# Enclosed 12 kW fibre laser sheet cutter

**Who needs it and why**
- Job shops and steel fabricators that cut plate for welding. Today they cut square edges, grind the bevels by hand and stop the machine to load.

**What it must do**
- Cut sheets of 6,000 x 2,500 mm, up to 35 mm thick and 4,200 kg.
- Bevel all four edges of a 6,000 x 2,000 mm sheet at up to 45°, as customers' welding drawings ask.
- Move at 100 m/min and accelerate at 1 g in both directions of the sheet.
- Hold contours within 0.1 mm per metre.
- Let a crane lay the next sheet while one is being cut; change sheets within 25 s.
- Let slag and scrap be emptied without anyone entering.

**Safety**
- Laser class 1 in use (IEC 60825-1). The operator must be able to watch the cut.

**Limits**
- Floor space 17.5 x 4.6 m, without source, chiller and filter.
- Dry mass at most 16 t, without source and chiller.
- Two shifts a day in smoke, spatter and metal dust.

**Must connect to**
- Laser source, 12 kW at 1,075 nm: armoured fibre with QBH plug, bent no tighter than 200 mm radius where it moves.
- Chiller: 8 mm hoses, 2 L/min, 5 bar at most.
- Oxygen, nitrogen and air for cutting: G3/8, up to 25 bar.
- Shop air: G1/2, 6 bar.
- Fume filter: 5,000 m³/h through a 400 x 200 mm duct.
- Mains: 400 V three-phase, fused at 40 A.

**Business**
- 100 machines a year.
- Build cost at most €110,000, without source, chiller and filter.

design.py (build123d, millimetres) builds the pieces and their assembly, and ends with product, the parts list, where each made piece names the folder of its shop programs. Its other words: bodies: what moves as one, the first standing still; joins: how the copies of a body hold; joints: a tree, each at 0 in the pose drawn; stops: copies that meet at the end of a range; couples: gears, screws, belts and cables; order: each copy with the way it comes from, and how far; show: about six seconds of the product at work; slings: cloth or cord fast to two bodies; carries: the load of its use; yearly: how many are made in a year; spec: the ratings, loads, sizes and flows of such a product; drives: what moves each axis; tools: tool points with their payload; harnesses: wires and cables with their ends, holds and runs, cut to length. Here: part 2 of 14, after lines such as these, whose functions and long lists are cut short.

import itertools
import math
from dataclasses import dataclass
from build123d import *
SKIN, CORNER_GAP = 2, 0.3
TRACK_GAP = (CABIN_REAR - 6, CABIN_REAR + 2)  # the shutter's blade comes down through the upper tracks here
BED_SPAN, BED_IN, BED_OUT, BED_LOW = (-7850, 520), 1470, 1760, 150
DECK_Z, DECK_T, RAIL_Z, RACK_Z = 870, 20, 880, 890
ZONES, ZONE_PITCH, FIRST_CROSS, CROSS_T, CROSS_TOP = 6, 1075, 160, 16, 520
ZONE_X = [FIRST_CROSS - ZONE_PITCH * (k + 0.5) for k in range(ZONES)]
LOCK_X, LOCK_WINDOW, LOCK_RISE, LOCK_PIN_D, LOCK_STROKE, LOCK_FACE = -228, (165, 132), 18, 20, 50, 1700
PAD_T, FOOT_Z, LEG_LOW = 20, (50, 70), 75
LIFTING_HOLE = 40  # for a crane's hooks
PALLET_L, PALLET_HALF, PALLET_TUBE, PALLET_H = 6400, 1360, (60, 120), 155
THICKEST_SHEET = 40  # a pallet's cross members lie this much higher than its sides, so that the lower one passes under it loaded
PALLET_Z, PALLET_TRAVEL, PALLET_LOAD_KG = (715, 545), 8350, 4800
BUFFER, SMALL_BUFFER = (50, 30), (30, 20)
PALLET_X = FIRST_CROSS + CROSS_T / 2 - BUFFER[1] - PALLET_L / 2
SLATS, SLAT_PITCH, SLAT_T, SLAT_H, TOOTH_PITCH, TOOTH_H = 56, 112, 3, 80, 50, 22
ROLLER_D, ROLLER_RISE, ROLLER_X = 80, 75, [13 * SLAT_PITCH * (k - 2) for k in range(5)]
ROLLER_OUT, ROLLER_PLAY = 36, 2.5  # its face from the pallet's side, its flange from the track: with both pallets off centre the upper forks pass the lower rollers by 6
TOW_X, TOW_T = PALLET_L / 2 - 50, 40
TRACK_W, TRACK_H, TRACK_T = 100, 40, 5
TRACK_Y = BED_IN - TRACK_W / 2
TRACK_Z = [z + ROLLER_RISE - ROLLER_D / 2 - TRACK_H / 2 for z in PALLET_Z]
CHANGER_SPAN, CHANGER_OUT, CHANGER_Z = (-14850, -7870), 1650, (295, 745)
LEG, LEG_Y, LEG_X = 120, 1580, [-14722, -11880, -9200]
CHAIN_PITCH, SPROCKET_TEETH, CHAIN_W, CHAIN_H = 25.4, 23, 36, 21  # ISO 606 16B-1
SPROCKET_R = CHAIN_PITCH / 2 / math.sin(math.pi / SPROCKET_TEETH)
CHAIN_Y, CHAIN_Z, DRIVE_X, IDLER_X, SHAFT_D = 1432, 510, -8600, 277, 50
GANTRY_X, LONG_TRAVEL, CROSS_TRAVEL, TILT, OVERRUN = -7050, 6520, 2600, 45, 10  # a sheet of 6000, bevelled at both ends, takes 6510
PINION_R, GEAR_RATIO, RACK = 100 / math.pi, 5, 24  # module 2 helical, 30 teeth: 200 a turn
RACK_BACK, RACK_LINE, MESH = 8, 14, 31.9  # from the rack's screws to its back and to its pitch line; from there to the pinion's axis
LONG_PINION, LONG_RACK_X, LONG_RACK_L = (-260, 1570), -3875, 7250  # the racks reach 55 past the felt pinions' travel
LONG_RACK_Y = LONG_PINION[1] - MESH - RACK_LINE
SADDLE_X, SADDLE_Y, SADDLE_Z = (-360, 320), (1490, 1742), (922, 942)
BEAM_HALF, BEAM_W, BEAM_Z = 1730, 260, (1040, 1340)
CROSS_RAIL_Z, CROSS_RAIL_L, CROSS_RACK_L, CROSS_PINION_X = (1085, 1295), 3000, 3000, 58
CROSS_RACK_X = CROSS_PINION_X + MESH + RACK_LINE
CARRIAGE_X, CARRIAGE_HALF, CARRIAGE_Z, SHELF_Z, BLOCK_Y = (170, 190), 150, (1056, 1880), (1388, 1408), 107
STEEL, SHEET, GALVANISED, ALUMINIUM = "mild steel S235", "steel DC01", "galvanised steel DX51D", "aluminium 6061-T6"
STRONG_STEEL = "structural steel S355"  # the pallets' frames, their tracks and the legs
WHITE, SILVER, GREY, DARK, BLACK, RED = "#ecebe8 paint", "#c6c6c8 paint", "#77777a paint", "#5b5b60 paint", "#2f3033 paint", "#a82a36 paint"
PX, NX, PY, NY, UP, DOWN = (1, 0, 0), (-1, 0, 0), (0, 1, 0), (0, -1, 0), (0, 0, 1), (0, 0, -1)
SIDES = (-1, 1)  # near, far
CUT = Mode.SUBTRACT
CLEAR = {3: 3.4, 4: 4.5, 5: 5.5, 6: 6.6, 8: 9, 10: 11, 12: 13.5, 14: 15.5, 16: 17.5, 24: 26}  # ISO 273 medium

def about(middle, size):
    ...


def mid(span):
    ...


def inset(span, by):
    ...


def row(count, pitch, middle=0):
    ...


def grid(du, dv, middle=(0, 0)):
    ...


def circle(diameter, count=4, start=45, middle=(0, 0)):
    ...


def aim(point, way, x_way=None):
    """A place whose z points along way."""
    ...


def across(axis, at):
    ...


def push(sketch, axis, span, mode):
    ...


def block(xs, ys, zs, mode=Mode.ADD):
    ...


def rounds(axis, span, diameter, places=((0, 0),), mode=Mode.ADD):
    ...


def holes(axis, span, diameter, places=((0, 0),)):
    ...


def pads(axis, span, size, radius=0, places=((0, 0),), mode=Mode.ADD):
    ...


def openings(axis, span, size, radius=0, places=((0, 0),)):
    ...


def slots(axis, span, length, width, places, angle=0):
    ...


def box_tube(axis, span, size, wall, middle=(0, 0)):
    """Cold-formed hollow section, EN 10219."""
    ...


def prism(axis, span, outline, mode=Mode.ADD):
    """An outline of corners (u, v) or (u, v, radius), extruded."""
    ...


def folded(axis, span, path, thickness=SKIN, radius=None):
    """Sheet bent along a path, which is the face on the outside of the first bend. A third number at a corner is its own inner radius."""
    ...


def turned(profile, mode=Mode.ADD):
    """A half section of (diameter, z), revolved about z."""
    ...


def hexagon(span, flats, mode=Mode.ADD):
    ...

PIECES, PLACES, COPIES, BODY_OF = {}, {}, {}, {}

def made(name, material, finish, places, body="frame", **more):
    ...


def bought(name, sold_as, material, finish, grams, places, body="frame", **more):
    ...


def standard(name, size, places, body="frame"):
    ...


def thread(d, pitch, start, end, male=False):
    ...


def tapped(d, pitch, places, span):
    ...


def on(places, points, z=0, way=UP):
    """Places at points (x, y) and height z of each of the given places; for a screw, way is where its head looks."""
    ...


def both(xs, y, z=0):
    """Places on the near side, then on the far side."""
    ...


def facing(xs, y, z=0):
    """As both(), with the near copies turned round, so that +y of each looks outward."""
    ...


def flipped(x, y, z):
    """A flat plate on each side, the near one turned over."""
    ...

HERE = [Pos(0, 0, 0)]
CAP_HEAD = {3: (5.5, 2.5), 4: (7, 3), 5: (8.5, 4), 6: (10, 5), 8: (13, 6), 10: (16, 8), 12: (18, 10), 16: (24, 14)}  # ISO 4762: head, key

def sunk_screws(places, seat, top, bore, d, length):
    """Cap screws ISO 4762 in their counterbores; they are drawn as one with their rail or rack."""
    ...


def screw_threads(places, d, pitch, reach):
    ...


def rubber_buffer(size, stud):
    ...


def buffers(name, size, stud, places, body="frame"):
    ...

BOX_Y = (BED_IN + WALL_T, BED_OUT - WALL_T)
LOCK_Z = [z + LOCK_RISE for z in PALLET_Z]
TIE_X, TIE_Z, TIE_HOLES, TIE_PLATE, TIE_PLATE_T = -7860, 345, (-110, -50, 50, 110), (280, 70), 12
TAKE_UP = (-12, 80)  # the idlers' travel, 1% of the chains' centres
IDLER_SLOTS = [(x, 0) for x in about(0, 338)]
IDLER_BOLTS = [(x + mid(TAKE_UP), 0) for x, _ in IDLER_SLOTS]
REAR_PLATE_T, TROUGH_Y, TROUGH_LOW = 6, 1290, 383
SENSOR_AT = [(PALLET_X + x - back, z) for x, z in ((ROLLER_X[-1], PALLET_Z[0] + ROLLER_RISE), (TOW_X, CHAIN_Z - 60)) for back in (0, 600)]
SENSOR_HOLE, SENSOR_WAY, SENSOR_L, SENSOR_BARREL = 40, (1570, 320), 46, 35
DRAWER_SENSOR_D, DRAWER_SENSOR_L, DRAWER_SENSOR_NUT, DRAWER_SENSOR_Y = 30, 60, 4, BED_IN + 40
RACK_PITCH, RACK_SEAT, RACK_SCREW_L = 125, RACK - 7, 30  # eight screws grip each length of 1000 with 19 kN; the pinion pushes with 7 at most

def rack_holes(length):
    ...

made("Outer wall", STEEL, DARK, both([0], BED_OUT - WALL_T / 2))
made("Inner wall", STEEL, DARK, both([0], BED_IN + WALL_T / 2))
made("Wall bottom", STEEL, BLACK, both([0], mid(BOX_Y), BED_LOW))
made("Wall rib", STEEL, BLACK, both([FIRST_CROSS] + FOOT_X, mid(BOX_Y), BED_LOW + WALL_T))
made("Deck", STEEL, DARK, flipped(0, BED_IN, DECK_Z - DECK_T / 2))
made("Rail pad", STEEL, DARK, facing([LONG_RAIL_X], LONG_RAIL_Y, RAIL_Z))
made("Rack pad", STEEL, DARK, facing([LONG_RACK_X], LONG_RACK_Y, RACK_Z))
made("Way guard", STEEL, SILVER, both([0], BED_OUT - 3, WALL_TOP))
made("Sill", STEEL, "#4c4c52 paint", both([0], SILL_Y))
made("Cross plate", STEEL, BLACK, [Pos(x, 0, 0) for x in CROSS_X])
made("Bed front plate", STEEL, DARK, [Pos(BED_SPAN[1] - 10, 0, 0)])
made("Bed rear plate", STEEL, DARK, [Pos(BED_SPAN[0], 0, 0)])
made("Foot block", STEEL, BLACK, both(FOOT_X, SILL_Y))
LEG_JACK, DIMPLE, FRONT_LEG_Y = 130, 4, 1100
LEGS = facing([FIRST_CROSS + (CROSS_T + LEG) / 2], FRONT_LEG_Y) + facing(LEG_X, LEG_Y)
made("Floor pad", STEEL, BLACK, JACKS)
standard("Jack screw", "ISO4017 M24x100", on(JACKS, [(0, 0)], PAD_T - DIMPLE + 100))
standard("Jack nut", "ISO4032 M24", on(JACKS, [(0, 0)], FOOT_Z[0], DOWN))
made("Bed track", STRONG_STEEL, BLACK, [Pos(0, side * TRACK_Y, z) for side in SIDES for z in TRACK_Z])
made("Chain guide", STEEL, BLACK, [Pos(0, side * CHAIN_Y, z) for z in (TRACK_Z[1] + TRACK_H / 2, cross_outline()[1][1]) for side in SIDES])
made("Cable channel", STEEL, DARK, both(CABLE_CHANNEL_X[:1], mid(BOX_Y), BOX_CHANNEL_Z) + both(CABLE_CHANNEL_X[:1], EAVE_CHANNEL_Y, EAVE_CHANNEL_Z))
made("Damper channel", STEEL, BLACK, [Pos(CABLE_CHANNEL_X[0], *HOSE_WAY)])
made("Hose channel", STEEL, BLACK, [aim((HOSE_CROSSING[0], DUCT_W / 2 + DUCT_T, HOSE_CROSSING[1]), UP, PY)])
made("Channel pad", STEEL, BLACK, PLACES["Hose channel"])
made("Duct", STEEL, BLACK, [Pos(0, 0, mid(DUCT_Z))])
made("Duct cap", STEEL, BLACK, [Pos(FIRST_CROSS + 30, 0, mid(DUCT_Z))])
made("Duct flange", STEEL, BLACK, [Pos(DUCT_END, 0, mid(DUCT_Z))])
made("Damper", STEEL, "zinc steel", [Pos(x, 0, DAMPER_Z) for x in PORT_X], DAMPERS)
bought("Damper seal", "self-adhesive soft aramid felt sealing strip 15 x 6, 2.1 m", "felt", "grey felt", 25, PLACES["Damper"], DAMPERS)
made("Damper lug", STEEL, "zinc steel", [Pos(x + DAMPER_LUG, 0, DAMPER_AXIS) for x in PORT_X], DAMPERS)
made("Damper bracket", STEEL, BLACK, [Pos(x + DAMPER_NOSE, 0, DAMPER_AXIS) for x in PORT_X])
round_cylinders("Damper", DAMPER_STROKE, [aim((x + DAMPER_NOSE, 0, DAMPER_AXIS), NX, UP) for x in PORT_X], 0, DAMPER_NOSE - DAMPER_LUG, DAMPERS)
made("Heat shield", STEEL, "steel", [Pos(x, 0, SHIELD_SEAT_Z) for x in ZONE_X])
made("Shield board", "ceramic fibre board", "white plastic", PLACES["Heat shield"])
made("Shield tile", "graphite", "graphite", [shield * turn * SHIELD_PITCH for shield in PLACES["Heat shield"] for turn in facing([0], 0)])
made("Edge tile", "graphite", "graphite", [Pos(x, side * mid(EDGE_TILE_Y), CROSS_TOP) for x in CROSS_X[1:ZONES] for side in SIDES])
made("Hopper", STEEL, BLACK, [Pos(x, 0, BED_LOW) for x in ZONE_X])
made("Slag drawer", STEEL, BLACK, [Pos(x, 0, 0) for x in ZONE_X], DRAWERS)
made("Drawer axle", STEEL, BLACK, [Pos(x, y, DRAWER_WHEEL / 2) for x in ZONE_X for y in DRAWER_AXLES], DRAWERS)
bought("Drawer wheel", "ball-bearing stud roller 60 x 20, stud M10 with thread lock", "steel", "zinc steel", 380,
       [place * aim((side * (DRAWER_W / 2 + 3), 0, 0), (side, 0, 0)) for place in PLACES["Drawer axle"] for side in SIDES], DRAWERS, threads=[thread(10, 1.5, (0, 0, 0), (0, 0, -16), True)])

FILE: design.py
bought("Drawer sensor", "inductive safety sensor M30 x 1.5, flush, 10 mm, 24 V, two channels, with lock nut and two leads for series connection", "brass, nickel plated", "nickel", 150,
       [aim((x, -DRAWER_SENSOR_Y, BED_LOW - DRAWER_SENSOR_NUT), DOWN) for x in ZONE_X], threads=[thread(DRAWER_SENSOR_D, 1.5, (0, 0, -DRAWER_SENSOR_NUT), (0, 0, -DRAWER_SENSOR_L), True)])


# ---- Pallet locks: z of each runs inward from the face that the cylinder seats on

LOCKS = [aim((LOCK_X, -LOCK_FACE, z), PY, UP) for z in LOCK_Z]
LOCK_BODIES = ["upper lock", "lower lock"]
LOCK_RODS = [place * Pos(0, 0, out) for place, out in zip(LOCKS, (LOCK_STROKE, 0))]
LOCK_BODY_L, LOCK_SCREWS, LOCK_FLANGE_T = 99, grid(56.5, 56.5), 12  # ISO 21287, bore 63
LOCK_MOUTHS, LOCK_GROOVE, LOCK_GROOVE_W, LOCK_SWITCH_Z = [(-20, -50, z) for z in (-8, 8 - LOCK_BODY_L)], 36, 6, (-70, -20)
LOCK_CYLINDER = "short-stroke air cylinder ISO 21287, bore 63, stroke 50, 1870 N at 6 bar, with push-in speed controls 6"


def make_lock_sleeve():
    span = (LOCK_FLANGE_T, LOCK_FACE - BOX_Y[0])
    with BuildPart() as sleeve:
        rounds("Z", span, 40)
        holes("Z", span, LOCK_PIN_D + 0.5)
    return sleeve.part
made("Lock sleeve", STEEL, BLACK, LOCKS)


def make_lock_flange():
    with BuildPart() as flange:
        pads("Z", (0, LOCK_FLANGE_T), (80, 80), 6)
        holes("Z", (0, LOCK_FLANGE_T), LOCK_PIN_D + 2)
        holes("Z", (0, LOCK_FLANGE_T), 6, LOCK_SCREWS)
    return flange.part
made("Lock flange", STEEL, BLACK, LOCKS)


def make_lock_pin():
    tip = LOCK_FACE - PALLET_HALF - LOCK_STROKE + 30
    with BuildPart() as pin:
        turned([(0, -6), (8, -6), (10, -5), (10, 5), (7.7, 5), (7.7, 8), (LOCK_PIN_D, 8), (LOCK_PIN_D, tip - 12), (12, tip), (0, tip)])
        holes("X", about(0, LOCK_PIN_D), 6, [(0, 20)])  # for the bar that tightens it in the rod, with thread lock
    return pin.part
made("Lock pin", "steel C45", "blackened steel", LOCK_RODS, LOCK_BODIES, threads=[thread(10, 1.5, (0, 0, 5), (0, 0, -6), True)])


def make_lock_cylinder():
    with BuildPart() as body:
        pads("Z", (-LOCK_BODY_L, 0), (75.5, 75.5), 7.5)
        openings("Z", (16 - LOCK_BODY_L, -16), (LOCK_GROOVE_W, LOCK_GROOVE_W), 0, circle(2 * LOCK_GROOVE, start=0)[:3])  # sensor grooves
        holes("Z", (-LOCK_BODY_L, 0), 6.8, LOCK_SCREWS)
        holes("Z", (16 - LOCK_BODY_L, 0), 16.2)
        holes("Z", (-LOCK_BODY_L, 2 - LOCK_BODY_L), 12)
        for x, y, z in LOCK_MOUTHS:  # elbow speed controls in the G1/8 ports
            rounds("Y", (y - 7, -30), 14, [(0, z)])
            rounds("X", (x, 0), 11, [(y, z)])
    return body.part
bought("Lock cylinder", LOCK_CYLINDER, "aluminium", "#e4e4e2 paint", 927, LOCKS)


def make_lock_cylinder_rod():
    with BuildPart() as rod:
        rounds("Z", (17 - LOCK_BODY_L, 8), 16)
        holes("Z", (-8, 8), 10)
    return rod.part
bought("Lock cylinder rod", LOCK_CYLINDER, "stainless steel", "stainless steel", 137, LOCK_RODS, LOCK_BODIES, threads=[thread(10, 1.5, (0, 0, 8), (0, 0, -8))])
standard("Lock screw", "ISO4762 M6x110", on(LOCKS, LOCK_SCREWS, -LOCK_BODY_L, DOWN))


def make_lock_sensor():
    """Reports both ends of the pin's stroke."""
    with BuildPart() as sensor:
        pads("Z", LOCK_SWITCH_Z, (LOCK_GROOVE_W, LOCK_GROOVE_W), 0, [(0, LOCK_GROOVE)])
    return sensor.part
bought("Lock sensor", "magnetic piston sensor with two switching points, PNP 24 V, with slot clip and lead", "plastic", "black plastic", 12, LOCKS)


# ======== Pallet changer: one weldment of two box beams and three cross tubes, bolted to the bed

CHANNEL_T, WEB_T, NUT_PAD_T = 6, 8, 16
CHANGER_BOX_Y = (BED_IN + WEB_T, CHANGER_OUT - CHANNEL_T)
LEG_T, CROSS_TUBE_T, CROSS_TUBE_H, CROSS_TUBE_Z, APRON_LOW = 8, 5, 200, 405, 455
GUARD_SIZE, GUARD_X = (80, 160), CHANGER_SPAN[0] + 40
GEAR_MOTOR_BOLTS, BEARING_BOLTS = circle(215), grid(111, 111)  # flange 250; UCF210
GEAR_MOTOR_HOLE, BEARING_HOLE = 182, SHAFT_D + 10
CHANGER_TRACK_SPAN = (LEG_X[0] - 40, TRACK_GAP[0])
TROUGH_SCREWS = [(DRIVE_X + x, TROUGH_LOW - 22) for x in (-400, 500)]
STATION, STATION_AT, STATION_SCREWS, STATION_LEAD = (72, 55), (-14500, 690), [(x, 0) for x in about(0, 88)], (-14500, 530)
SPROCKET_WINDOW, SPROCKET_WINDOW_R, TRACK_BRIDGE = (240, 46), 6, (400, 28, 28)


def changer_channel(bore, bolt, bolts):
    low, top = CHANGER_Z
    web = (CHANGER_OUT - CHANNEL_T, CHANGER_OUT)
    with BuildPart() as beam:
        folded("X", CHANGER_SPAN, [(BED_IN + WEB_T, low), (CHANGER_OUT, low), (CHANGER_OUT, top), (BED_IN + WEB_T, top)], CHANNEL_T, 8)
        holes("Y", web, bore, [(DRIVE_X, CHAIN_Z)])
        holes("Y", web, CLEAR[bolt], [(DRIVE_X + x, CHAIN_Z + z) for x, z in bolts])
    return beam.part


def make_near_channel():
    with BuildPart() as beam:
        add(changer_channel(GEAR_MOTOR_HOLE, 12, GEAR_MOTOR_BOLTS).mirror(Plane.XZ))
    return beam.part
made("Near channel", STEEL, DARK, HERE)


def make_far_channel():
    with BuildPart() as beam:
        add(changer_channel(BEARING_HOLE, 14, BEARING_BOLTS))
        holes("Y", (CHANGER_BOX_Y[1], CHANGER_OUT), SENSOR_HOLE, [STATION_LEAD])
        holes("Y", (CHANGER_BOX_Y[1], CHANGER_OUT), 5, [(STATION_AT[0] + x, STATION_AT[1]) for x, _ in STATION_SCREWS])
    return beam.part
made("Far channel", STEEL, DARK, HERE)


def make_changer_web():
    through = about(0, WEB_T)
    with BuildPart() as web:
        block(CHANGER_SPAN, through, CHANGER_Z)
        holes("Y", through, SHAFT_D + 14, [(DRIVE_X, CHAIN_Z)])
        holes("Y", through, LIFTING_HOLE, [(x, mid(TRACK_Z)) for x in inset(CHANGER_SPAN, 1500)])
        holes("Y", through, CLEAR[12], [(TIE_X + x, TIE_Z) for x in TIE_HOLES[:2]])
        holes("Y", through, 6, TROUGH_SCREWS)
    return web.part
made("Changer web", STEEL, DARK, both([0], BED_IN + WEB_T / 2))


def make_channel_cap():
    with BuildPart() as cap:
        pads("X", about(0, 4), (CHANGER_OUT - BED_IN - 6, CHANGER_Z[1] - CHANGER_Z[0] - 6), 11)
    return cap.part
made("Channel cap", STEEL, DARK, both([CHANGER_SPAN[0] - 2], (BED_IN + CHANGER_OUT) / 2, mid(CHANGER_Z)))


def make_leg():
    with BuildPart() as leg:
        box_tube("Z", (LEG_LOW, CHANGER_Z[0]), (LEG, LEG), LEG_T)
    return leg.part
made("Leg", STRONG_STEEL, DARK, LEGS)


def make_leg_plate():
    through = (FOOT_Z[0], LEG_LOW)
    with BuildPart() as plate:
        pads("Z", through, (LEG + 20, LEG + LEG_JACK), 8, [(0, LEG_JACK / 2 - 10)])
        holes("Z", through, 24, [(0, LEG_JACK)])
    return plate.part
made("Leg plate", STEEL, BLACK, LEGS)


def make_cross_tube():
    with BuildPart() as tube:
        box_tube("Y", (-BED_IN, BED_IN), (LEG, CROSS_TUBE_H), CROSS_TUBE_T)
    return tube.part
made("Cross tube", STEEL, DARK, [Pos(x, 0, CROSS_TUBE_Z) for x in LEG_X])


def make_changer_rib():
    """In line with the walls of a leg and its cross tube; the sensors' cables pass its notch."""
    through, (low, top) = about(0, CHANNEL_T), inset(CHANGER_Z, CHANNEL_T)
    with BuildPart() as rib:
        block(through, about(0, CHANGER_BOX_Y[1] - CHANGER_BOX_Y[0]), (low, top))
        chamfer(rib.edges().filter_by(Axis.X), 12)
        openings("X", through, (44, 40), 10, [(0, low)])
    return rib.part
made("Changer rib", STEEL, DARK, both([x for leg in LEG_X for x in about(leg, LEG - CROSS_TUBE_T)], mid(CHANGER_BOX_Y)))


def wall_bolts(xs, z):
    """Bolts through a plate on the inner face of each side."""
    return [aim((x, side * (BED_IN - TIE_PLATE_T), z), (0, -side, 0)) for side in SIDES for x in xs]


def make_tie_plate():
    with BuildPart() as plate:
        pads("Y", about(0, TIE_PLATE_T), TIE_PLATE, 8)
        holes("Y", about(0, TIE_PLATE_T), CLEAR[12], [(x, 0) for x in TIE_HOLES])
    return plate.part
made("Tie plate", STEEL, DARK, both([TIE_X], BED_IN - TIE_PLATE_T / 2, TIE_Z))
standard("Tie bolt", "ISO4017 M12x25", wall_bolts([TIE_X + x for x in TIE_HOLES[2:]], TIE_Z))


def make_tie_pad():
    """Inside the box beam, for the bolts' threads."""
    through = about(0, NUT_PAD_T)
    with BuildPart() as pad:
        pads("Y", through, (100, 50), 8, [(mid(TIE_HOLES[:2]), 0)])
        holes("Y", through, 12, [(x, 0) for x in TIE_HOLES[:2]])
    return pad.part
made("Tie pad", STEEL, DARK, both([TIE_X], CHANGER_BOX_Y[0] + NUT_PAD_T / 2, TIE_Z))
standard("Tie pad bolt", "ISO4017 M12x35", wall_bolts([TIE_X + x for x in TIE_HOLES[:2]], TIE_Z))


def make_upper_changer_track():
    with BuildPart() as track:
        box_tube("X", CHANGER_TRACK_SPAN, (TRACK_W, TRACK_H), TRACK_T)
    return track.part
made("Upper changer track", STRONG_STEEL, BLACK, both([0], TRACK_Y, TRACK_Z[0]))


def make_lower_changer_track():
    with BuildPart() as track:
        box_tube("X", CHANGER_TRACK_SPAN, (TRACK_W, TRACK_H), TRACK_T)
        openings("Z", about(0, TRACK_H), SPROCKET_WINDOW, SPROCKET_WINDOW_R, [(DRIVE_X, CHAIN_Y - TRACK_Y)])  # the sprocket comes up here
    return track.part
made("Lower changer track", STRONG_STEEL, BLACK, flipped(0, TRACK_Y, TRACK_Z[1]))


def make_track_bridge():
    """Inside the lower track, welded along the window's edge: it carries the rollers past the sprocket."""
    with BuildPart() as bridge:
        pads("Z", (-TRACK_BRIDGE[2], 0), TRACK_BRIDGE[:2])
    return bridge.part
made("Track bridge", STEEL, BLACK, both([DRIVE_X], CHAIN_Y - (SPROCKET_WINDOW[1] + TRACK_BRIDGE[1]) / 2, TRACK_Z[1] + TRACK_H / 2 - TRACK_T))


def make_end_guard():
    with BuildPart() as guard:
        box_tube("Y", about(0, 2 * CHANGER_OUT), GUARD_SIZE, 4, (0, GUARD_SIZE[1] / 2))
    return guard.part
made("End guard", STEEL, DARK, [Pos(GUARD_X, 0, CHANGER_Z[1])])


def make_end_apron():
    with BuildPart() as apron:
        block(about(0, 3), inset((-BED_IN, BED_IN), 3), (APRON_LOW, CHANGER_Z[1]))
    return apron.part
made("End apron", STEEL, DARK, [Pos(GUARD_X, 0, 0)])

STOP_POST_Y, STOP_POST_T = 1150, 20
STOP_POSTS = ([Pos(PALLET_X + PALLET_L / 2 + BUFFER[1], side * STOP_POST_Y, 0) for side in SIDES]
              + [Pos(PALLET_X - PALLET_L / 2 - PALLET_TRAVEL - BUFFER[1], side * STOP_POST_Y, 0) * Rot(0, 0, 180) for side in SIDES])
PALLET_END_Z = (THICKEST_SHEET, PALLET_TUBE[1])
STOP_Z = [z + mid(PALLET_END_Z) for z in PALLET_Z]


def make_pallet_stop_post():
    with BuildPart() as post:
        block((0, STOP_POST_T), about(0, 160), (335, STOP_Z[0] + 40))
        holes("X", (0, STOP_POST_T), 10, [(0, z) for z in STOP_Z])
    return post.part
made("Pallet stop post", STEEL, BLACK, STOP_POSTS)


def make_stop_strut():
    """Leads a pallet's blow from a front post into the bed's front plate."""
    back = BED_SPAN[1] - 10 - CROSS_T - STOP_POSTS[0].position.X
    with BuildPart() as strut:
        prism("Y", about(0, CROSS_T), [(STOP_POST_T, 400), (back, 400), (back, 760), (STOP_POST_T, STOP_Z[0] + 30)])
    return strut.part


made("Stop strut", STEEL, BLACK, STOP_POSTS[:2])


def make_stop_rib():
    """Behind a rear post, on the cross tube."""
    low, top = CROSS_TUBE_Z + CROSS_TUBE_H / 2, STOP_Z[0] + 30
    with BuildPart() as rib:
        prism("Y", about(0, STOP_POST_T), [(STOP_POST_T, low), (STOP_POST_T + LEG - 10, low), (STOP_POST_T + 40, top), (STOP_POST_T, top)])
    return rib.part


made("Stop rib", STEEL, BLACK, STOP_POSTS[2:])


def make_pallet_buffer():
    return rubber_buffer(BUFFER, 10)
buffers("Pallet buffer", BUFFER, 10, [place * aim((0, 0, z), NX) for place in STOP_POSTS for z in STOP_Z])

SENSOR_NOSE = 16
SENSOR_SEATS = 2 * [PALLET_HALF + ROLLER_OUT + 8 + SENSOR_NOSE] + 2 * [BOX_Y[0]]  # on the upper track and behind the inner wall: about half their range from what they see


def make_sensor_bracket():
    with BuildPart() as bracket:
        prism("Y", (0, 6), [(-50, -ROLLER_D / 2), (50, -ROLLER_D / 2), (20, 20, 8), (-20, 20, 8)])
        holes("Y", (0, 6), 18)  # M18 x 1
    return bracket.part
made("Sensor bracket", STEEL, BLACK, [Pos(x, y, z) for (x, z), y in zip(SENSOR_AT, SENSOR_SEATS)])


def make_pallet_sensor():
    with BuildPart() as sensor:
        turned([(0, 0), (18, 0), (18, -SENSOR_BARREL), (12, -SENSOR_BARREL), (12, -SENSOR_L), (0, -SENSOR_L)])
        hexagon((-SENSOR_NOSE, 4 - SENSOR_NOSE), 24)
    return sensor.part
bought("Pallet sensor", "inductive sensor M18, short body, non-flush, 16 mm, PNP 24 V, with a PUR lead of 15 m", "brass, nickel plated", "nickel", 45,
       [place * aim((0, -SENSOR_NOSE, 0), NY) for place in PLACES["Sensor bracket"]], threads=[thread(18, 1, (0, 0, -SENSOR_NOSE), (0, 0, -SENSOR_BARREL), True)])


# ---- Chain drive: z of the pieces on the shaft runs along it, toward the far side; that of the idlers runs inward

SHAFT = aim((DRIVE_X, 0, CHAIN_Z), PY)
SHAFT_SPAN, SHAFT_CHAMFER, KEY_W, KEY_H, KEY_SINK = (-1580, 1710), 1.5, 14, 9, 5.5  # keyed shaft 50
INPUT_KEY_L, SPROCKET_KEY_L = 70, 40
KEYWAYS = [(-1537, INPUT_KEY_L)] + [(side * CHAIN_Y, SPROCKET_KEY_L) for side in SIDES]
KEY_SEATS = [SHAFT * Pos(SHAFT_D / 2 - KEY_SINK, 0, z) for z, _ in KEYWAYS]
GEAR_MOTOR = "planetary gear motor with brake, 2.2 kW, 400 V, 52 rpm, 385 N m, flange 250, hollow shaft 50"
ROLLER_CHAIN = "roller chain 16B-1, simplex, 722 pitches, with two extended towing pins"
IDLERS = [aim((IDLER_X, side * CHAIN_Y, CHAIN_Z), (0, -side, 0)) for side in SIDES]
IDLER_BORE, HUB_L, IDLER_PLATE = 30, 40, (470, 56)
TENSION_X, TENSION_Y, TENSION_L = IDLER_X - IDLER_PLATE[0] / 2, BED_IN - 9, 120


def keyed_bore(span):
    holes("Z", span, SHAFT_D)
    block((0, SHAFT_D / 2 + 3.8), about(0, KEY_W), span, CUT)


def make_gear_motor():
    with BuildPart() as motor:
        turned([(0, -270), (150, -270), (180, -250), (180, -180), (156, -180), (156, -45), (180, -40), (180, -14), (250, -14), (250, 0), (180, 0), (180, 150), (80.2, 150), (80.2, 60), (0, 60)])
        with Locations((0, 0, -112)):
            with PolarLocations(82, 24):
                Box(14, 4, 130)  # cooling fins
        block((70, 135), about(0, 100), (-160, -60))  # terminal box
        holes("Z", (-14, 0), 14.5, GEAR_MOTOR_BOLTS)
        openings("Z", (-270, -267), (8, 90), 0, [(x, 0) for x in row(7, 15)])  # fan grille
    return motor.part
bought("Gear motor", GEAR_MOTOR, "aluminium and steel", "#4f7480 paint", 41000, [SHAFT * Pos(0, 0, -CHANGER_OUT)])


def make_gear_motor_output():
    with BuildPart() as output:
        rounds("Z", (60.2, 156), 80)
        keyed_bore((70, 156))
    return output.part
bought("Gear motor output", GEAR_MOTOR, "steel C45", "steel", 2400, PLACES["Gear motor"], "changer shaft")
standard("Gear motor bolt", "ISO4017 M12x35 with thread lock", on(PLACES["Gear motor"], GEAR_MOTOR_BOLTS, -14, DOWN))


def make_flange_pad():
    """Inside the near box beam, for the threads of the gear motor's bolts."""
    through = (0, NUT_PAD_T)
    with BuildPart() as pad:
        rounds("Z", through, 260)
        holes("Z", through, GEAR_MOTOR_HOLE)
        holes("Z", through, 12, GEAR_MOTOR_BOLTS)
    return pad.part
made("Flange pad", STEEL, DARK, [SHAFT * Pos(0, 0, -CHANGER_BOX_Y[1])])


def make_changer_shaft():
    with BuildPart() as shaft:
        rounds("Z", SHAFT_SPAN, SHAFT_D)
        chamfer(shaft.edges().filter_by(GeomType.CIRCLE), SHAFT_CHAMFER)
        for z, length in KEYWAYS:
            slots("X", (SHAFT_D / 2 - KEY_SINK, SHAFT_D / 2), length, KEY_W, [(0, z)], 90)
    return shaft.part
made("Changer shaft", "steel C45", "steel", [SHAFT], "changer shaft")


def parallel_key(length):
    with BuildPart() as key:
        with BuildSketch(Plane.YZ):
            SlotOverall(length, KEY_W, rotation=90)
        extrude(amount=KEY_H)
    return key.part


def make_input_key():
    return parallel_key(INPUT_KEY_L)
bought("Input key", f"parallel key {KEY_W} x {KEY_H} x {INPUT_KEY_L}, DIN 6885 A", "steel C45", "steel", 66, KEY_SEATS[:1], "changer shaft")


def make_shaft_key():
    return parallel_key(SPROCKET_KEY_L)
bought("Shaft key", f"parallel key {KEY_W} x {KEY_H} x {SPROCKET_KEY_L}, DIN 6885 A", "steel C45", "steel", 37, KEY_SEATS[1:], "changer shaft")


def sprocket_blank():
    tooth_w, roller = 16.2, 15.88
    rounds("Z", about(0, tooth_w), 2 * SPROCKET_R + 11)
    with BuildSketch(across("Z", -tooth_w / 2), mode=Mode.PRIVATE) as gaps:
        with PolarLocations(SPROCKET_R, SPROCKET_TEETH):
            Circle(roller / 2 + 0.1)
            Polygon((-3, -7), (8, -12), (8, 12), (-3, 7), align=None)
    push(gaps.sketch, "Z", about(0, tooth_w), CUT)
    rounds("Z", about(0, HUB_L), 90)


def make_drive_sprocket():
    with BuildPart() as sprocket:
        sprocket_blank()
        keyed_bore(about(0, HUB_L))
        block((-38, 0), about(0, 2), about(0, HUB_L), CUT)  # the bush's slit
    return sprocket.part
bought("Drive sprocket", "sprocket 16B-1, 23 teeth, with slit taper clamp bush, bore 50, keyway 14", "steel C45", "steel", 3700, [SHAFT * Pos(0, 0, side * CHAIN_Y) for side in SIDES], "changer shaft")


def make_shaft_bearing():
    """Housing and insert are drawn as one."""
    with BuildPart() as unit:
        pads("Z", (0, 16), (143, 143), 16)
        turned([(0, 16), (115, 16), (105, 40), (62, 40), (62, 54), (0, 54)])
        holes("Z", (0, 54), SHAFT_D + 0.06)
        holes("Z", (0, 16), 16, BEARING_BOLTS)
    return unit.part
bought("Shaft bearing", "flanged bearing unit UCF210, shaft 50, bolts 111 apart", "cast iron", "#4f7480 paint", 2500, [SHAFT * Pos(0, 0, CHANGER_OUT)])
standard("Shaft bearing bolt", "ISO4017 M14x40 with thread lock", on(PLACES["Shaft bearing"], BEARING_BOLTS, 16))


def make_housing_pad():
    """Inside the far box beam, for the threads of the bearing's bolts."""
    through = (-NUT_PAD_T, 0)
    with BuildPart() as pad:
        pads("Z", through, (155, 155), 16)
        holes("Z", through, BEARING_HOLE)
        holes("Z", through, 14, BEARING_BOLTS)
    return pad.part
made("Housing pad", STEEL, DARK, [SHAFT * Pos(0, 0, CHANGER_BOX_Y[1])])


def make_idler_plate():
    """Slides in its slots to tension the chain."""
    span = (CHAIN_Y - BED_IN, CHAIN_Y - BED_IN + TIE_PLATE_T)
    with BuildPart() as plate:
        pads("Z", span, IDLER_PLATE, 8)
        slots("Z", span, TAKE_UP[1] - TAKE_UP[0] + CLEAR[12], CLEAR[12], IDLER_SLOTS)
        holes("Z", span, IDLER_BORE + 0.2)
    return plate.part
made("Idler plate", STEEL, BLACK, IDLERS)
standard("Idler bolt", "ISO4017 M12x25", wall_bolts([IDLER_X + x for x, _ in IDLER_BOLTS], CHAIN_Z))


def make_tension_lug():
    """Its screw pushes the idler plate forward."""
    span = (TAKE_UP[0] - 25, TAKE_UP[0])
    with BuildPart() as lug:
        block(span, (-16, BED_IN - TENSION_Y), about(0, 60))
        holes("X", span, 10)
    return lug.part
made("Tension lug", STEEL, DARK, flipped(TENSION_X, TENSION_Y, CHAIN_Z))


def make_tension_screw():
    head, key = CAP_HEAD[10]
    with BuildPart() as screw:
        turned([(0, -TENSION_L), (10, -TENSION_L), (10, 0), (head, 0), (head, 10), (0, 10)])
        hexagon((4.5, 10), key, CUT)
    return screw.part
bought("Tension screw", f"socket head adjusting screw M10 x {TENSION_L}, threaded to the head, with thread lock", "steel", "blackened steel", 85,
       [place * aim((-TENSION_L, 0, 0), NX) for place in PLACES["Tension lug"]], threads=[thread(10, 1.5, (0, 0, 0), (0, 0, -TENSION_L), True)])


def make_idler_axle():
    root, seat, journal = CHAIN_Y - BED_IN + 4, CHAIN_Y - BED_IN + TIE_PLATE_T, IDLER_BORE - 0.04
    groove = HUB_L / 2 + 0.2
    with BuildPart() as axle:
        turned([(0, root), (IDLER_BORE, root), (IDLER_BORE, seat), (40, seat), (40, -groove), (journal, -groove), (journal, groove),
                (28.6, groove), (28.6, groove + 1.6), (journal, groove + 1.6), (journal, groove + 5), (28, groove + 6), (0, groove + 6)])
    return axle.part
made("Idler axle", STEEL, "steel", IDLERS)


def make_idler_sprocket():
    with BuildPart() as sprocket:
        sprocket_blank()
        holes("Z", about(0, HUB_L), IDLER_BORE)
    return sprocket.part
bought("Idler sprocket", "idler sprocket 16B-1, 23 teeth, with sealed ball bearings, bore 30", "steel C45", "steel", 3900, IDLERS, ["near idler", "far idler"])


def make_idler_circlip():
    with BuildPart() as clip:
        turned([(28.6, 0), (37, 0), (37, 1.5), (28.6, 1.5)])
        block((0, 20), about(0, 5), (0, 1.5), CUT)
    return clip.part
bought("Idler circlip", "external circlip 30 x 1.5, DIN 471", "spring steel", "blackened steel", 3, [place * Pos(0, 0, HUB_L / 2 + 0.25) for place in IDLERS], flexible=True)


def make_pallet_chain():
    """The links are drawn as one band, which stands still."""
    centres = IDLER_X - DRIVE_X
    with BuildPart() as chain:
        with BuildSketch():
            with Locations((centres / 2, 0)):
                SlotCenterToCenter(centres, 2 * SPROCKET_R + CHAIN_H)
                SlotCenterToCenter(centres, 2 * SPROCKET_R - CHAIN_H, mode=CUT)
        extrude(amount=CHAIN_W / 2, both=True)
        holes("Z", about(0, 17), 2 * SPROCKET_R + 11.2, [(0, 0), (centres, 0)])  # the teeth run between the inner plates
        holes("Z", about(0, CHAIN_W), TOW_PIN[0] + 0.1, [(pin.position.X - DRIVE_X, CHAIN_Z - pin.position.Z) for pin in PLACES["Tow pin"][::2]])  # the bushes that the tow pins pass
    return chain.part
bought("Pallet chain", ROLLER_CHAIN, "steel", "grey steel", 49800, PLACES["Drive sprocket"])


# ---- Guards of the chain drive

SHAFT_GUARD, TRACK_LOW, TOW_END = 80, TRACK_Z[1] - TRACK_H / 2, DRIVE_X + 270  # the tow arms stop short of TOW_END
TROUGH_X = (LEG_X[-1] + LEG / 2 + 3, TRACK_GAP[0] - 2)


def make_shaft_guard():
    with BuildPart() as guard:
        box_tube("Y", about(0, 2 * (CHAIN_Y - 30)), (SHAFT_GUARD, SHAFT_GUARD), 2)
    return guard.part


made("Shaft guard", STEEL, DARK, [Pos(DRIVE_X, 0, TRACK_LOW - SHAFT_GUARD / 2)])


def make_sprocket_hood():
    """Over the upper nip, between the rollers' way and the web."""
    inner, height = CHAIN_Y - SPROCKET_WINDOW[1] / 2 - BED_IN, 45
    with BuildPart() as hood:
        folded("X", about(0, 2 * (TOW_END - DRIVE_X)), [(inner, 0), (inner, height), (0, height)])
    return hood.part


made("Sprocket hood", STEEL, BLACK, facing([DRIVE_X], BED_IN, TRACK_LOW + TRACK_H))


def chain_guard():
    """Shuts in the lower nip and run. The light that passes the bed's rear plate beside the lower tow arm's way ends in it."""
    foot, floor = TROUGH_LOW - 40, TROUGH_LOW + SKIN
    with BuildPart() as guard:
        folded("X", TROUGH_X, [(BED_IN - TRACK_W, TRACK_LOW), (TROUGH_Y, TRACK_LOW), (TROUGH_Y, TROUGH_LOW), (BED_IN - SKIN, TROUGH_LOW), (BED_IN - SKIN, foot)])
        block((TOW_END, TROUGH_X[1]), (TROUGH_Y, BED_IN), (TRACK_LOW - 6, TRACK_LOW), CUT)  # the tow arm's way
        block(about(DRIVE_X, SHAFT_GUARD + 4), (TROUGH_Y, BED_IN), (TRACK_LOW - SHAFT_GUARD - 2, TRACK_LOW), CUT)
        block((TIE_X - TIE_PLATE[0] / 2 - 10, TROUGH_X[1]), (BED_IN - 6, BED_IN), (foot, floor), CUT)  # over the tie plate
        holes("Y", (BED_IN - SKIN, BED_IN), CLEAR[6], TROUGH_SCREWS)
    return guard.part


def make_near_chain_guard():
    with BuildPart() as guard:
        add(chain_guard().mirror(Plane.XZ))
    return guard.part


made("Near chain guard", SHEET, BLACK, HERE)


def make_far_chain_guard():
    return chain_guard()


made("Far chain guard", SHEET, BLACK, HERE)
standard("Chain guard screw", "ISO7380 M6x12", [aim((x, side * (BED_IN - SKIN), z), (0, -side, 0)) for side in SIDES for x, z in TROUGH_SCREWS])


def make_stop_station():
    """At the changer's far end, across from the buttons on the cabin's corner."""
    with BuildPart() as station:
        pads("Z", (0, 4), (STATION[0] + 32, STATION[0]), 6)
        pads("Z", (0, STATION[1]), (STATION[0], STATION[0]), 6)
        turned([(d, STATION[1] + z) for d, z in ((0, 0), (29.5, 0), (29.5, 18), (40, 20), (40, 29), (30, 34), (0, 35))])
        holes("Z", (0, 4), CLEAR[5], STATION_SCREWS)
    return station.part


bought("Stop station", "emergency stop button in a yellow box, mushroom 40, two contacts 24 V, plug M12", "plastic", "#c0281e plastic", 220, [aim((STATION_AT[0], CHANGER_OUT, STATION_AT[1]), PY)])
standard("Stop station screw", "ISO7380 M5x10", on(PLACES["Stop station"], STATION_SCREWS, 4))


# ======== Pallets: two alike but for their tow arms; the origin is the middle of the underside

PALLETS = [Pos(PALLET_X, 0, PALLET_Z[0]), Pos(PALLET_X - PALLET_TRAVEL, 0, PALLET_Z[1])]
PALLET_BODIES = ["upper pallet", "lower pallet"]
PALLET_IN, PALLET_END = PALLET_HALF - PALLET_TUBE[0], PALLET_L / 2 - PALLET_TUBE[0]
SLAT_X, BEARER_X, COMB_Y = row(SLATS, SLAT_PITCH), row(8, 6 * SLAT_PITCH), row(4, 780)
BEARER_T, COMB_T, GRATE_Z, HALVING = 20, 6, (THICKEST_SHEET, 130), 110
BUSH_D, STUD_D, STUD_L, STUD_SHANK = 32, 20, 52, 24
LOCK_SLOT = (LOCK_PIN_D + 3.5, LOCK_PIN_D + 0.5)  # upright: the pin locates the pallet along its run only


def in_pallets(places):
    return [pallet * place for pallet in PALLETS for place in places]


def make_pallet_side():
    through = about(0, PALLET_TUBE[0])
    with BuildPart() as side:
        box_tube("X", about(0, PALLET_L), PALLET_TUBE, 4, (0, PALLET_TUBE[1] / 2))
        holes("Y", through, BUSH_D, [(x, ROLLER_RISE) for x in ROLLER_X])
        slots("Y", through, *LOCK_SLOT, [(LOCK_X - PALLET_X, LOCK_RISE)], 90)
    return side.part
made("Pallet side", STRONG_STEEL, BLACK, in_pallets(both([0], PALLET_HALF - PALLET_TUBE[0] / 2)), PALLET_BODIES)


def make_pallet_end():
    with BuildPart() as end:
        box_tube("Y", (-PALLET_IN, PALLET_IN), (PALLET_TUBE[0], PALLET_END_Z[1] - PALLET_END_Z[0]), 4, (0, mid(PALLET_END_Z)))
    return end.part
made("Pallet end", STRONG_STEEL, BLACK, in_pallets([Pos(x, 0, 0) for x in about(0, PALLET_L - PALLET_TUBE[0])]), PALLET_BODIES)


def make_pallet_bearer():
    with BuildPart() as bearer:
        block(about(0, BEARER_T), (-PALLET_IN, PALLET_IN), GRATE_Z)
        chamfer(bearer.edges().filter_by(Axis.X).group_by(Axis.Z)[-1], 18)
        openings("Z", (HALVING, GRATE_Z[1]), (BEARER_T, COMB_T + 0.4), 0, [(0, y) for y in COMB_Y])
        holes("X", about(0, BEARER_T), LIFTING_HOLE, [(y, mid(GRATE_Z)) for y in inset((-PALLET_IN, PALLET_IN), 250)])
    return bearer.part

made("Pallet bearer", STRONG_STEEL, BLACK, in_pallets([Pos(x, 0, 0) for x in BEARER_X]), PALLET_BODIES)


def make_slat_comb():
    with BuildPart() as comb:
        block((-PALLET_END, PALLET_END), about(0, COMB_T), GRATE_Z)
        openings("Z", (GRATE_Z[0], HALVING), (BEARER_T + 0.4, COMB_T), 0, [(x, 0) for x in BEARER_X])
        openings("Z", (PALLET_H - SLAT_H, GRATE_Z[1]), (SLAT_T + 0.4, COMB_T), 0, [(x, 0) for x in SLAT_X])
    return comb.part
made("Slat comb", STRONG_STEEL, BLACK, in_pallets([Pos(0, y, 0) for y in COMB_Y]), PALLET_BODIES)


def make_slat():
    half = PALLET_IN - 1
    tips = row(int(2 * half // TOOTH_PITCH), TOOTH_PITCH)
    teeth = [corner for y in tips for corner in ((y - TOOTH_PITCH / 2, SLAT_H - TOOTH_H), (y, SLAT_H))] + [(tips[-1] + TOOTH_PITCH / 2, SLAT_H - TOOTH_H)]
    with BuildPart() as slat:
        prism("X", about(0, SLAT_T), [(half, SLAT_H - TOOTH_H), (half, 0), (-half, 0), (-half, SLAT_H - TOOTH_H), *teeth])
    return slat.part
made("Slat", STEEL, "grey steel", in_pallets([Pos(x, 0, PALLET_H - SLAT_H) for x in SLAT_X]), PALLET_BODIES)


ROLLERS = in_pallets([aim((x, side * PALLET_HALF, ROLLER_RISE), (0, side, 0)) for side in SIDES for x in ROLLER_X])


def make_roller_bush():
    """Set to the gauge in a jig, whatever the tube's bow, and welded through both its walls. It guides the roller's stud at its mouth and is tapped M20 x 1.5 behind."""
    back, outside, guide = -PALLET_TUBE[0], BUSH_D - 0.1, STUD_D + 0.1
    with BuildPart() as bush:
        turned([(guide, 0), (outside - 2, 0), (outside, -1), (outside, back), (STUD_D, back), (STUD_D, -STUD_SHANK - 2), (guide, -STUD_SHANK - 2)])
    return bush.part
made("Roller bush", STEEL, BLACK, ROLLERS, PALLET_BODIES, threads=[thread(STUD_D, 1.5, (0, 0, -STUD_SHANK - 2), (0, 0, -PALLET_TUBE[0]))])


def make_pallet_roller():
    """Drawn as one with its stud."""
    flange = BED_IN - TRACK_W - ROLLER_PLAY - PALLET_HALF
    with BuildPart() as roller:
        turned([(0, -STUD_L), (STUD_D, -STUD_L), (STUD_D, 0), (36, 0), (36, 1), (ROLLER_D + 20, 1), (ROLLER_D + 20, flange), (ROLLER_D, flange), (ROLLER_D, ROLLER_OUT), (0, ROLLER_OUT)])
        hexagon((ROLLER_OUT - 8, ROLLER_OUT), 10, CUT)
    return roller.part
bought("Pallet roller", "flanged track roller 80 on needle bearings, stud M20 x 1.5 with thread lock, 25 kN", "bearing steel", "steel", 1950,
       ROLLERS, PALLET_BODIES, threads=[thread(STUD_D, 1.5, (0, 0, -STUD_SHANK), (0, 0, -STUD_L), True)])

TOW_ROOT, TOW_R, TOW_PIN, TOW_SEAT = (PALLET_IN + 10, PALLET_HALF - 10), 9, (8.28, 50), 8.25  # the pin of ISO 606 16B
FORK, FORK_GAP = about(CHAIN_Y, TOW_PIN[1]), about(CHAIN_Y, CHAIN_W + 1)
RUN_Z = [round(CHAIN_Z + side * SPROCKET_R, 1) - z for side, z in zip((1, -1), PALLET_Z)]  # each pallet's run of the chain, from its underside


def tow_fork(run):
    """Straddles the chain from above, and takes both ends of its extended pin."""
    tip, root = run - 14, run + 18
    return [(FORK[0], tip), (FORK_GAP[0], tip), (FORK_GAP[0], root, TOW_R), (FORK_GAP[1], root, TOW_R), (FORK_GAP[1], tip), (FORK[1], tip)]


def make_upper_tow_arm():
    """Reaches under the upper track and over the lower pallet's rollers to the chain's upper run."""
    low, top = -39, -12
    with BuildPart() as arm:
        prism("X", about(0, TOW_T), [(TOW_ROOT[0], 0), (TOW_ROOT[0], low, 10), (FORK[0], low, TOW_R), *tow_fork(RUN_Z[0]), (FORK[1], top, 20), (TOW_ROOT[1], top, TOW_R), (TOW_ROOT[1], 0)])
        holes("Y", FORK, TOW_SEAT, [(0, RUN_Z[0])])
    return arm.part
made("Upper tow arm", STEEL, BLACK, [PALLETS[0] * place for place in facing([TOW_X], 0)], "upper pallet")


def make_lower_tow_arm():
    """Reaches under the lower track to the chain's lower run."""
    low, top = RUN_Z[1] + 25, RUN_Z[1] + 60
    with BuildPart() as arm:
        prism("X", about(0, TOW_T), [(TOW_ROOT[0], 0), (TOW_ROOT[0], low, 20), (FORK[0], low, TOW_R), *tow_fork(RUN_Z[1]), (FORK[1], top, 20), (TOW_ROOT[1], top, 20), (TOW_ROOT[1], 0)])
        holes("Y", FORK, TOW_SEAT, [(0, RUN_Z[1])])
    return arm.part
made("Lower tow arm", STEEL, BLACK, [PALLETS[1] * place for place in facing([TOW_X], 0)], "lower pallet")


def make_tow_pin():
    with BuildPart() as pin:
        rounds("Z", (0, TOW_PIN[1]), TOW_PIN[0])
        chamfer(pin.edges().filter_by(GeomType.CIRCLE), 0.8)
    return pin.part
bought("Tow pin", ROLLER_CHAIN, "steel", "steel", 20, [pallet * aim((TOW_X, side * FORK[1], run), (0, -side, 0)) for pallet, run in zip(PALLETS, RUN_Z) for side in SIDES], PALLET_BODIES)


# ======== Servo motors, gearboxes and racks

# By watts: flange square, bolt circle, hole, spigot, its height, flange thickness, shaft, its length, body length, encoder cover
SERVO = {3000: (130, 145, 9, 110, 6, 12, 24, 55, 208, 90), 1500: (130, 145, 9, 110, 6, 12, 24, 55, 156, 90),
         750: (80, 90, 6.6, 70, 3, 8, 19, 35, 150, 76), 200: (60, 70, 5.5, 50, 3, 7.5, 14, 30, 110, 56)}
SERVO_TORQUE = {3000: (14.33, 43.0), 1500: (7.16, 21.5), 750: (2.39, 7.2), 200: (0.64, 1.9)}  # rated and peak N m
GEARBOX_L, GEARBOX_BOLTS, GEARBOX_SPIGOT, PINION_Z = 128, circle(130), 110, (37, 65)  # planetary square 115
GEARBOX = "planetary gearbox, flange 115, ratio 5, 290 N m, clamp hub coupling for servo 130"
RACK_SET = "helical rack and pinion set, module 2, 30 teeth, hardened and ground, pinion with keyed clamp hub, rack with a cap screw M6 x 30, class 12.9, every 125"


def servo_sockets(watts):
    """The mouths of the power socket and the encoder socket."""
    square, length, encoder = SERVO[watts][0], *SERVO[watts][8:]
    return [(0, 0.65 * square, z) for z in (-0.5 * length, 0.45 * encoder - length)]


def servo_case(watts):
    """The flange's face lies on z = 0, the shaft points to +z, the plugs face +y."""
    square, bolts, hole, spigot, rise, flange, shaft, _, length, encoder = SERVO[watts]
    with BuildPart() as case:
        pads("Z", (0.3 * encoder - length, 0), (square, square))
        chamfer(case.edges().filter_by(Axis.Z), 0.06 * square)
        pads("Z", (-length, 0.3 * encoder - length), (encoder, encoder), 0.35 * encoder)
        holes("Z", (-length, -flange), 2 * hole, circle(bolts))
        openings("Z", (-length, -flange), (square / 4, square / 4), 0, circle(bolts + square / 4))
        rounds("Z", (0, rise), spigot)
        holes("Z", (-flange, 0), hole, circle(bolts))
        pads("Y", (0.35 * square, 0.65 * square), (0.3 * square, 0.2 * encoder), 0, [(x, z) for x, _, z in servo_sockets(watts)])
        holes("Z", (-0.8 * length, rise), shaft + 0.2)
    return case.part


def servo_shaft(watts):
    shaft, reach, length = SERVO[watts][6:9]
    with BuildPart() as rotor:
        rounds("Z", (0.1 - 0.8 * length, reach), shaft)
        chamfer(rotor.edges().group_by(Axis.Z)[-1], 0.8)
    return rotor.part


def servos(name, watts, grams, places, body, rotors, screw, brake=""):
    square, bolts, flange = SERVO[watts][0], SERVO[watts][1], SERVO[watts][5]
    sold_as = f"AC servo motor {square} flange, {watts / 1000:g} kW, {'2000 rpm, 3000 at most' if square == 130 else '3000 rpm'}, absolute encoder{brake}"
    bought(f"{name} motor", sold_as, "aluminium and steel", "black paint", grams[0], places, body)
    bought(f"{name} motor shaft", sold_as, "steel C45", "steel", grams[1], places, rotors)
    standard(f"{name} motor screw", screw, on(places, circle(bolts), -flange, DOWN), body)


GANTRY = Pos(GANTRY_X, 0, 0)
CARRIAGE_Y = -CROSS_TRAVEL / 2
CARRIAGE = GANTRY * Pos(0, CARRIAGE_Y, 0)
DRIVE_PLATE_T, DRIVE_PLATE_SCREWS = 12, grid(140, 90)
GEARBOXES = [GANTRY * aim((LONG_PINION[0], side * LONG_PINION[1], SADDLE_Z[1] + DRIVE_PLATE_T), DOWN, (side, 0, 0)) for side in SIDES] + [CARRIAGE * aim((CROSS_PINION_X, 0, SHELF_Z[1]), DOWN, NY)]
GEARBOX_ON, PINIONS, ROTORS = ["gantry", "gantry", "carriage"], ["near pinion", "far pinion", "cross pinion"], ["near rotor", "far rotor", "cross rotor"]


def at_gantry(places):
    return [GANTRY * place for place in places]


def at_carriage(places):
    return [CARRIAGE * place for place in places]


def make_gearbox():
    with BuildPart() as housing:
        pads("Z", (-10, 0), (115, 115))
        pads("Z", (-GEARBOX_L, 26 - GEARBOX_L), (130, 130))
        chamfer(housing.edges().filter_by(Axis.Z), 6)
        rounds("Z", (-GEARBOX_L, 0), 112)
        rounds("Z", (0, 12), GEARBOX_SPIGOT)
        holes("Z", (-10, 0), 9, GEARBOX_BOLTS)
        holes("Z", (-GEARBOX_L, 7 - GEARBOX_L), 110)  # servo 130 input
        holes("Z", (-GEARBOX_L, 63 - GEARBOX_L), 42.4)
        holes("Z", (-GEARBOX_L, 16 - GEARBOX_L), 8, circle(145))
        holes("Z", (-32.1, 12), 32.2)
        holes("Z", (-GEARBOX_L, 0), 20.2)
    return housing.part
bought("Gearbox", GEARBOX, "steel and aluminium", "grey paint", 6084, GEARBOXES, GEARBOX_ON, threads=tapped(8, 1.25, circle(145), (-GEARBOX_L, 16 - GEARBOX_L)))
standard("Gearbox screw", "ISO4762 M8x20", on(GEARBOXES, GEARBOX_BOLTS, -10, DOWN), GEARBOX_ON)


def make_gearbox_shaft():
    with BuildPart() as shaft:
        rounds("Z", (-32, PINION_Z[1]), 32)
        block(about(0, 10), (0, 19), (20, 60))  # key
        holes("Z", (41, PINION_Z[1]), 12)
    return shaft.part
bought("Gearbox shaft", GEARBOX, "alloy steel 42CrMo4", "steel", 810, GEARBOXES, PINIONS, threads=[thread(12, 1.75, (0, 0, 65), (0, 0, 41))])


def make_gearbox_hub():
    with BuildPart() as hub:
        rounds("Z", (8 - GEARBOX_L, 62.9 - GEARBOX_L), 42.2)
        rounds("Z", (60 - GEARBOX_L, -32.5), 20)  # sun wheel
        holes("Z", (8 - GEARBOX_L, 60 - GEARBOX_L), 24)
        block(about(0, 1), (0, 25), (8 - GEARBOX_L, 58 - GEARBOX_L), CUT)  # clamp slit
    return hub.part
bought("Gearbox hub", GEARBOX, "steel", "steel", 468, GEARBOXES, ROTORS)


def make_pinion():
    """Keyed, and clamped by its slit hub; drawn at its pitch circle."""
    with BuildPart() as pinion:
        rounds("Z", PINION_Z, 2 * PINION_R)
        rounds("Z", (18, PINION_Z[0]), 50)
        holes("Z", (18, PINION_Z[1]), 32)
        block(about(0, 10), (0, 19.3), (18, PINION_Z[1]), CUT)
        block(about(0, 50), about(0, 1), (18, PINION_Z[0] - 1), CUT)
    return pinion.part
bought("Pinion", RACK_SET, "case-hardening steel 16MnCr5", "ground steel", 690, GEARBOXES, PINIONS)


def rack(length):
    """Its teeth look toward +y; the 24 x 24 bar is drawn up to its pitch line, 2 under their tips."""
    with BuildPart() as bar:
        block(about(0, length), (-RACK_BACK, RACK_LINE), (0, RACK))
        sunk_screws(rack_holes(length), RACK_SEAT, RACK, 11, 6, RACK_SCREW_L)
    return bar.part


def rack_threads(length):
    return screw_threads(rack_holes(length), 6, 1, RACK_SCREW_L - RACK_SEAT)


def make_long_rack():
    return rack(LONG_RACK_L)  # its seven lengths of 1000 and one of 250 are drawn as one
bought("Long rack", RACK_SET, "steel C45", "ground steel", 30240, facing([LONG_RACK_X], LONG_RACK_Y, RACK_Z), threads=rack_threads(LONG_RACK_L))


FELT_D, FELT_SPIGOT, FELT_SCREWS, FELT_MOUTH = 38, 44, [(0, y) for y in about(0, 58)], 16  # 18 teeth
LONG_FELT, CROSS_FELT = (215, LONG_RACK_Y + RACK_LINE + FELT_D / 2 + 0.1), (CROSS_RACK_X - RACK_LINE - FELT_D / 2 - 0.1, -96)
FELT_PINION = "felt oiling pinion, module 2, 18 teeth, on a hollow flanged axle {} long, with metering fitting 4"


def felt_pinion(reach):
    """Hangs from its flange and rolls on the rack; drawn at its pitch circle and as one with its axle."""
    with BuildPart() as oiler:
        turned([(0, -reach), (FELT_D, -reach), (FELT_D, 22 - reach), (12, 22 - reach), (12, -6), (FELT_SPIGOT - 0.4, -6), (FELT_SPIGOT - 0.4, 0), (0, 0)])
        pads("Z", (0, 4), (48, 70), 12)
        holes("Z", (0, 4), CLEAR[5], FELT_SCREWS)
        hexagon((4, 10), 10)
        rounds("Z", (10, FELT_MOUTH), 8)
    return oiler.part


LONG_FELT_L, CROSS_FELT_L = SADDLE_Z[1] - RACK_Z - 2, SHELF_Z[1] - BEAM_Z[1] - 2


def make_long_oiler():
    return felt_pinion(LONG_FELT_L)


bought("Long oiler", FELT_PINION.format(LONG_FELT_L), "steel", "zinc steel", 210, at_gantry(both(LONG_FELT[:1], LONG_FELT[1], SADDLE_Z[1])), "gantry")


def make_cross_oiler():
    return felt_pinion(CROSS_FELT_L)


bought("Cross oiler", FELT_PINION.format(CROSS_FELT_L), "steel", "zinc steel", 225, [CARRIAGE * Pos(*CROSS_FELT, SHELF_Z[1]) * Rot(0, 0, 90)], "carriage")
standard("Oiler screw", "ISO4762 M5x16", on(PLACES["Long oiler"] + PLACES["Cross oiler"], FELT_SCREWS, 4), GEARBOX_ON)


def make_long_motor():
    return servo_case(3000)


def make_long_motor_shaft():
    return servo_shaft(3000)
servos("Long", 3000, (9570, 1100), [place * Pos(0, 0, -GEARBOX_L) for place in GEARBOXES[:2]], "gantry", ROTORS[:2], "ISO4762 M8x25")


def make_cross_motor():
    return servo_case(1500)


def make_cross_motor_shaft():
    return servo_shaft(1500)
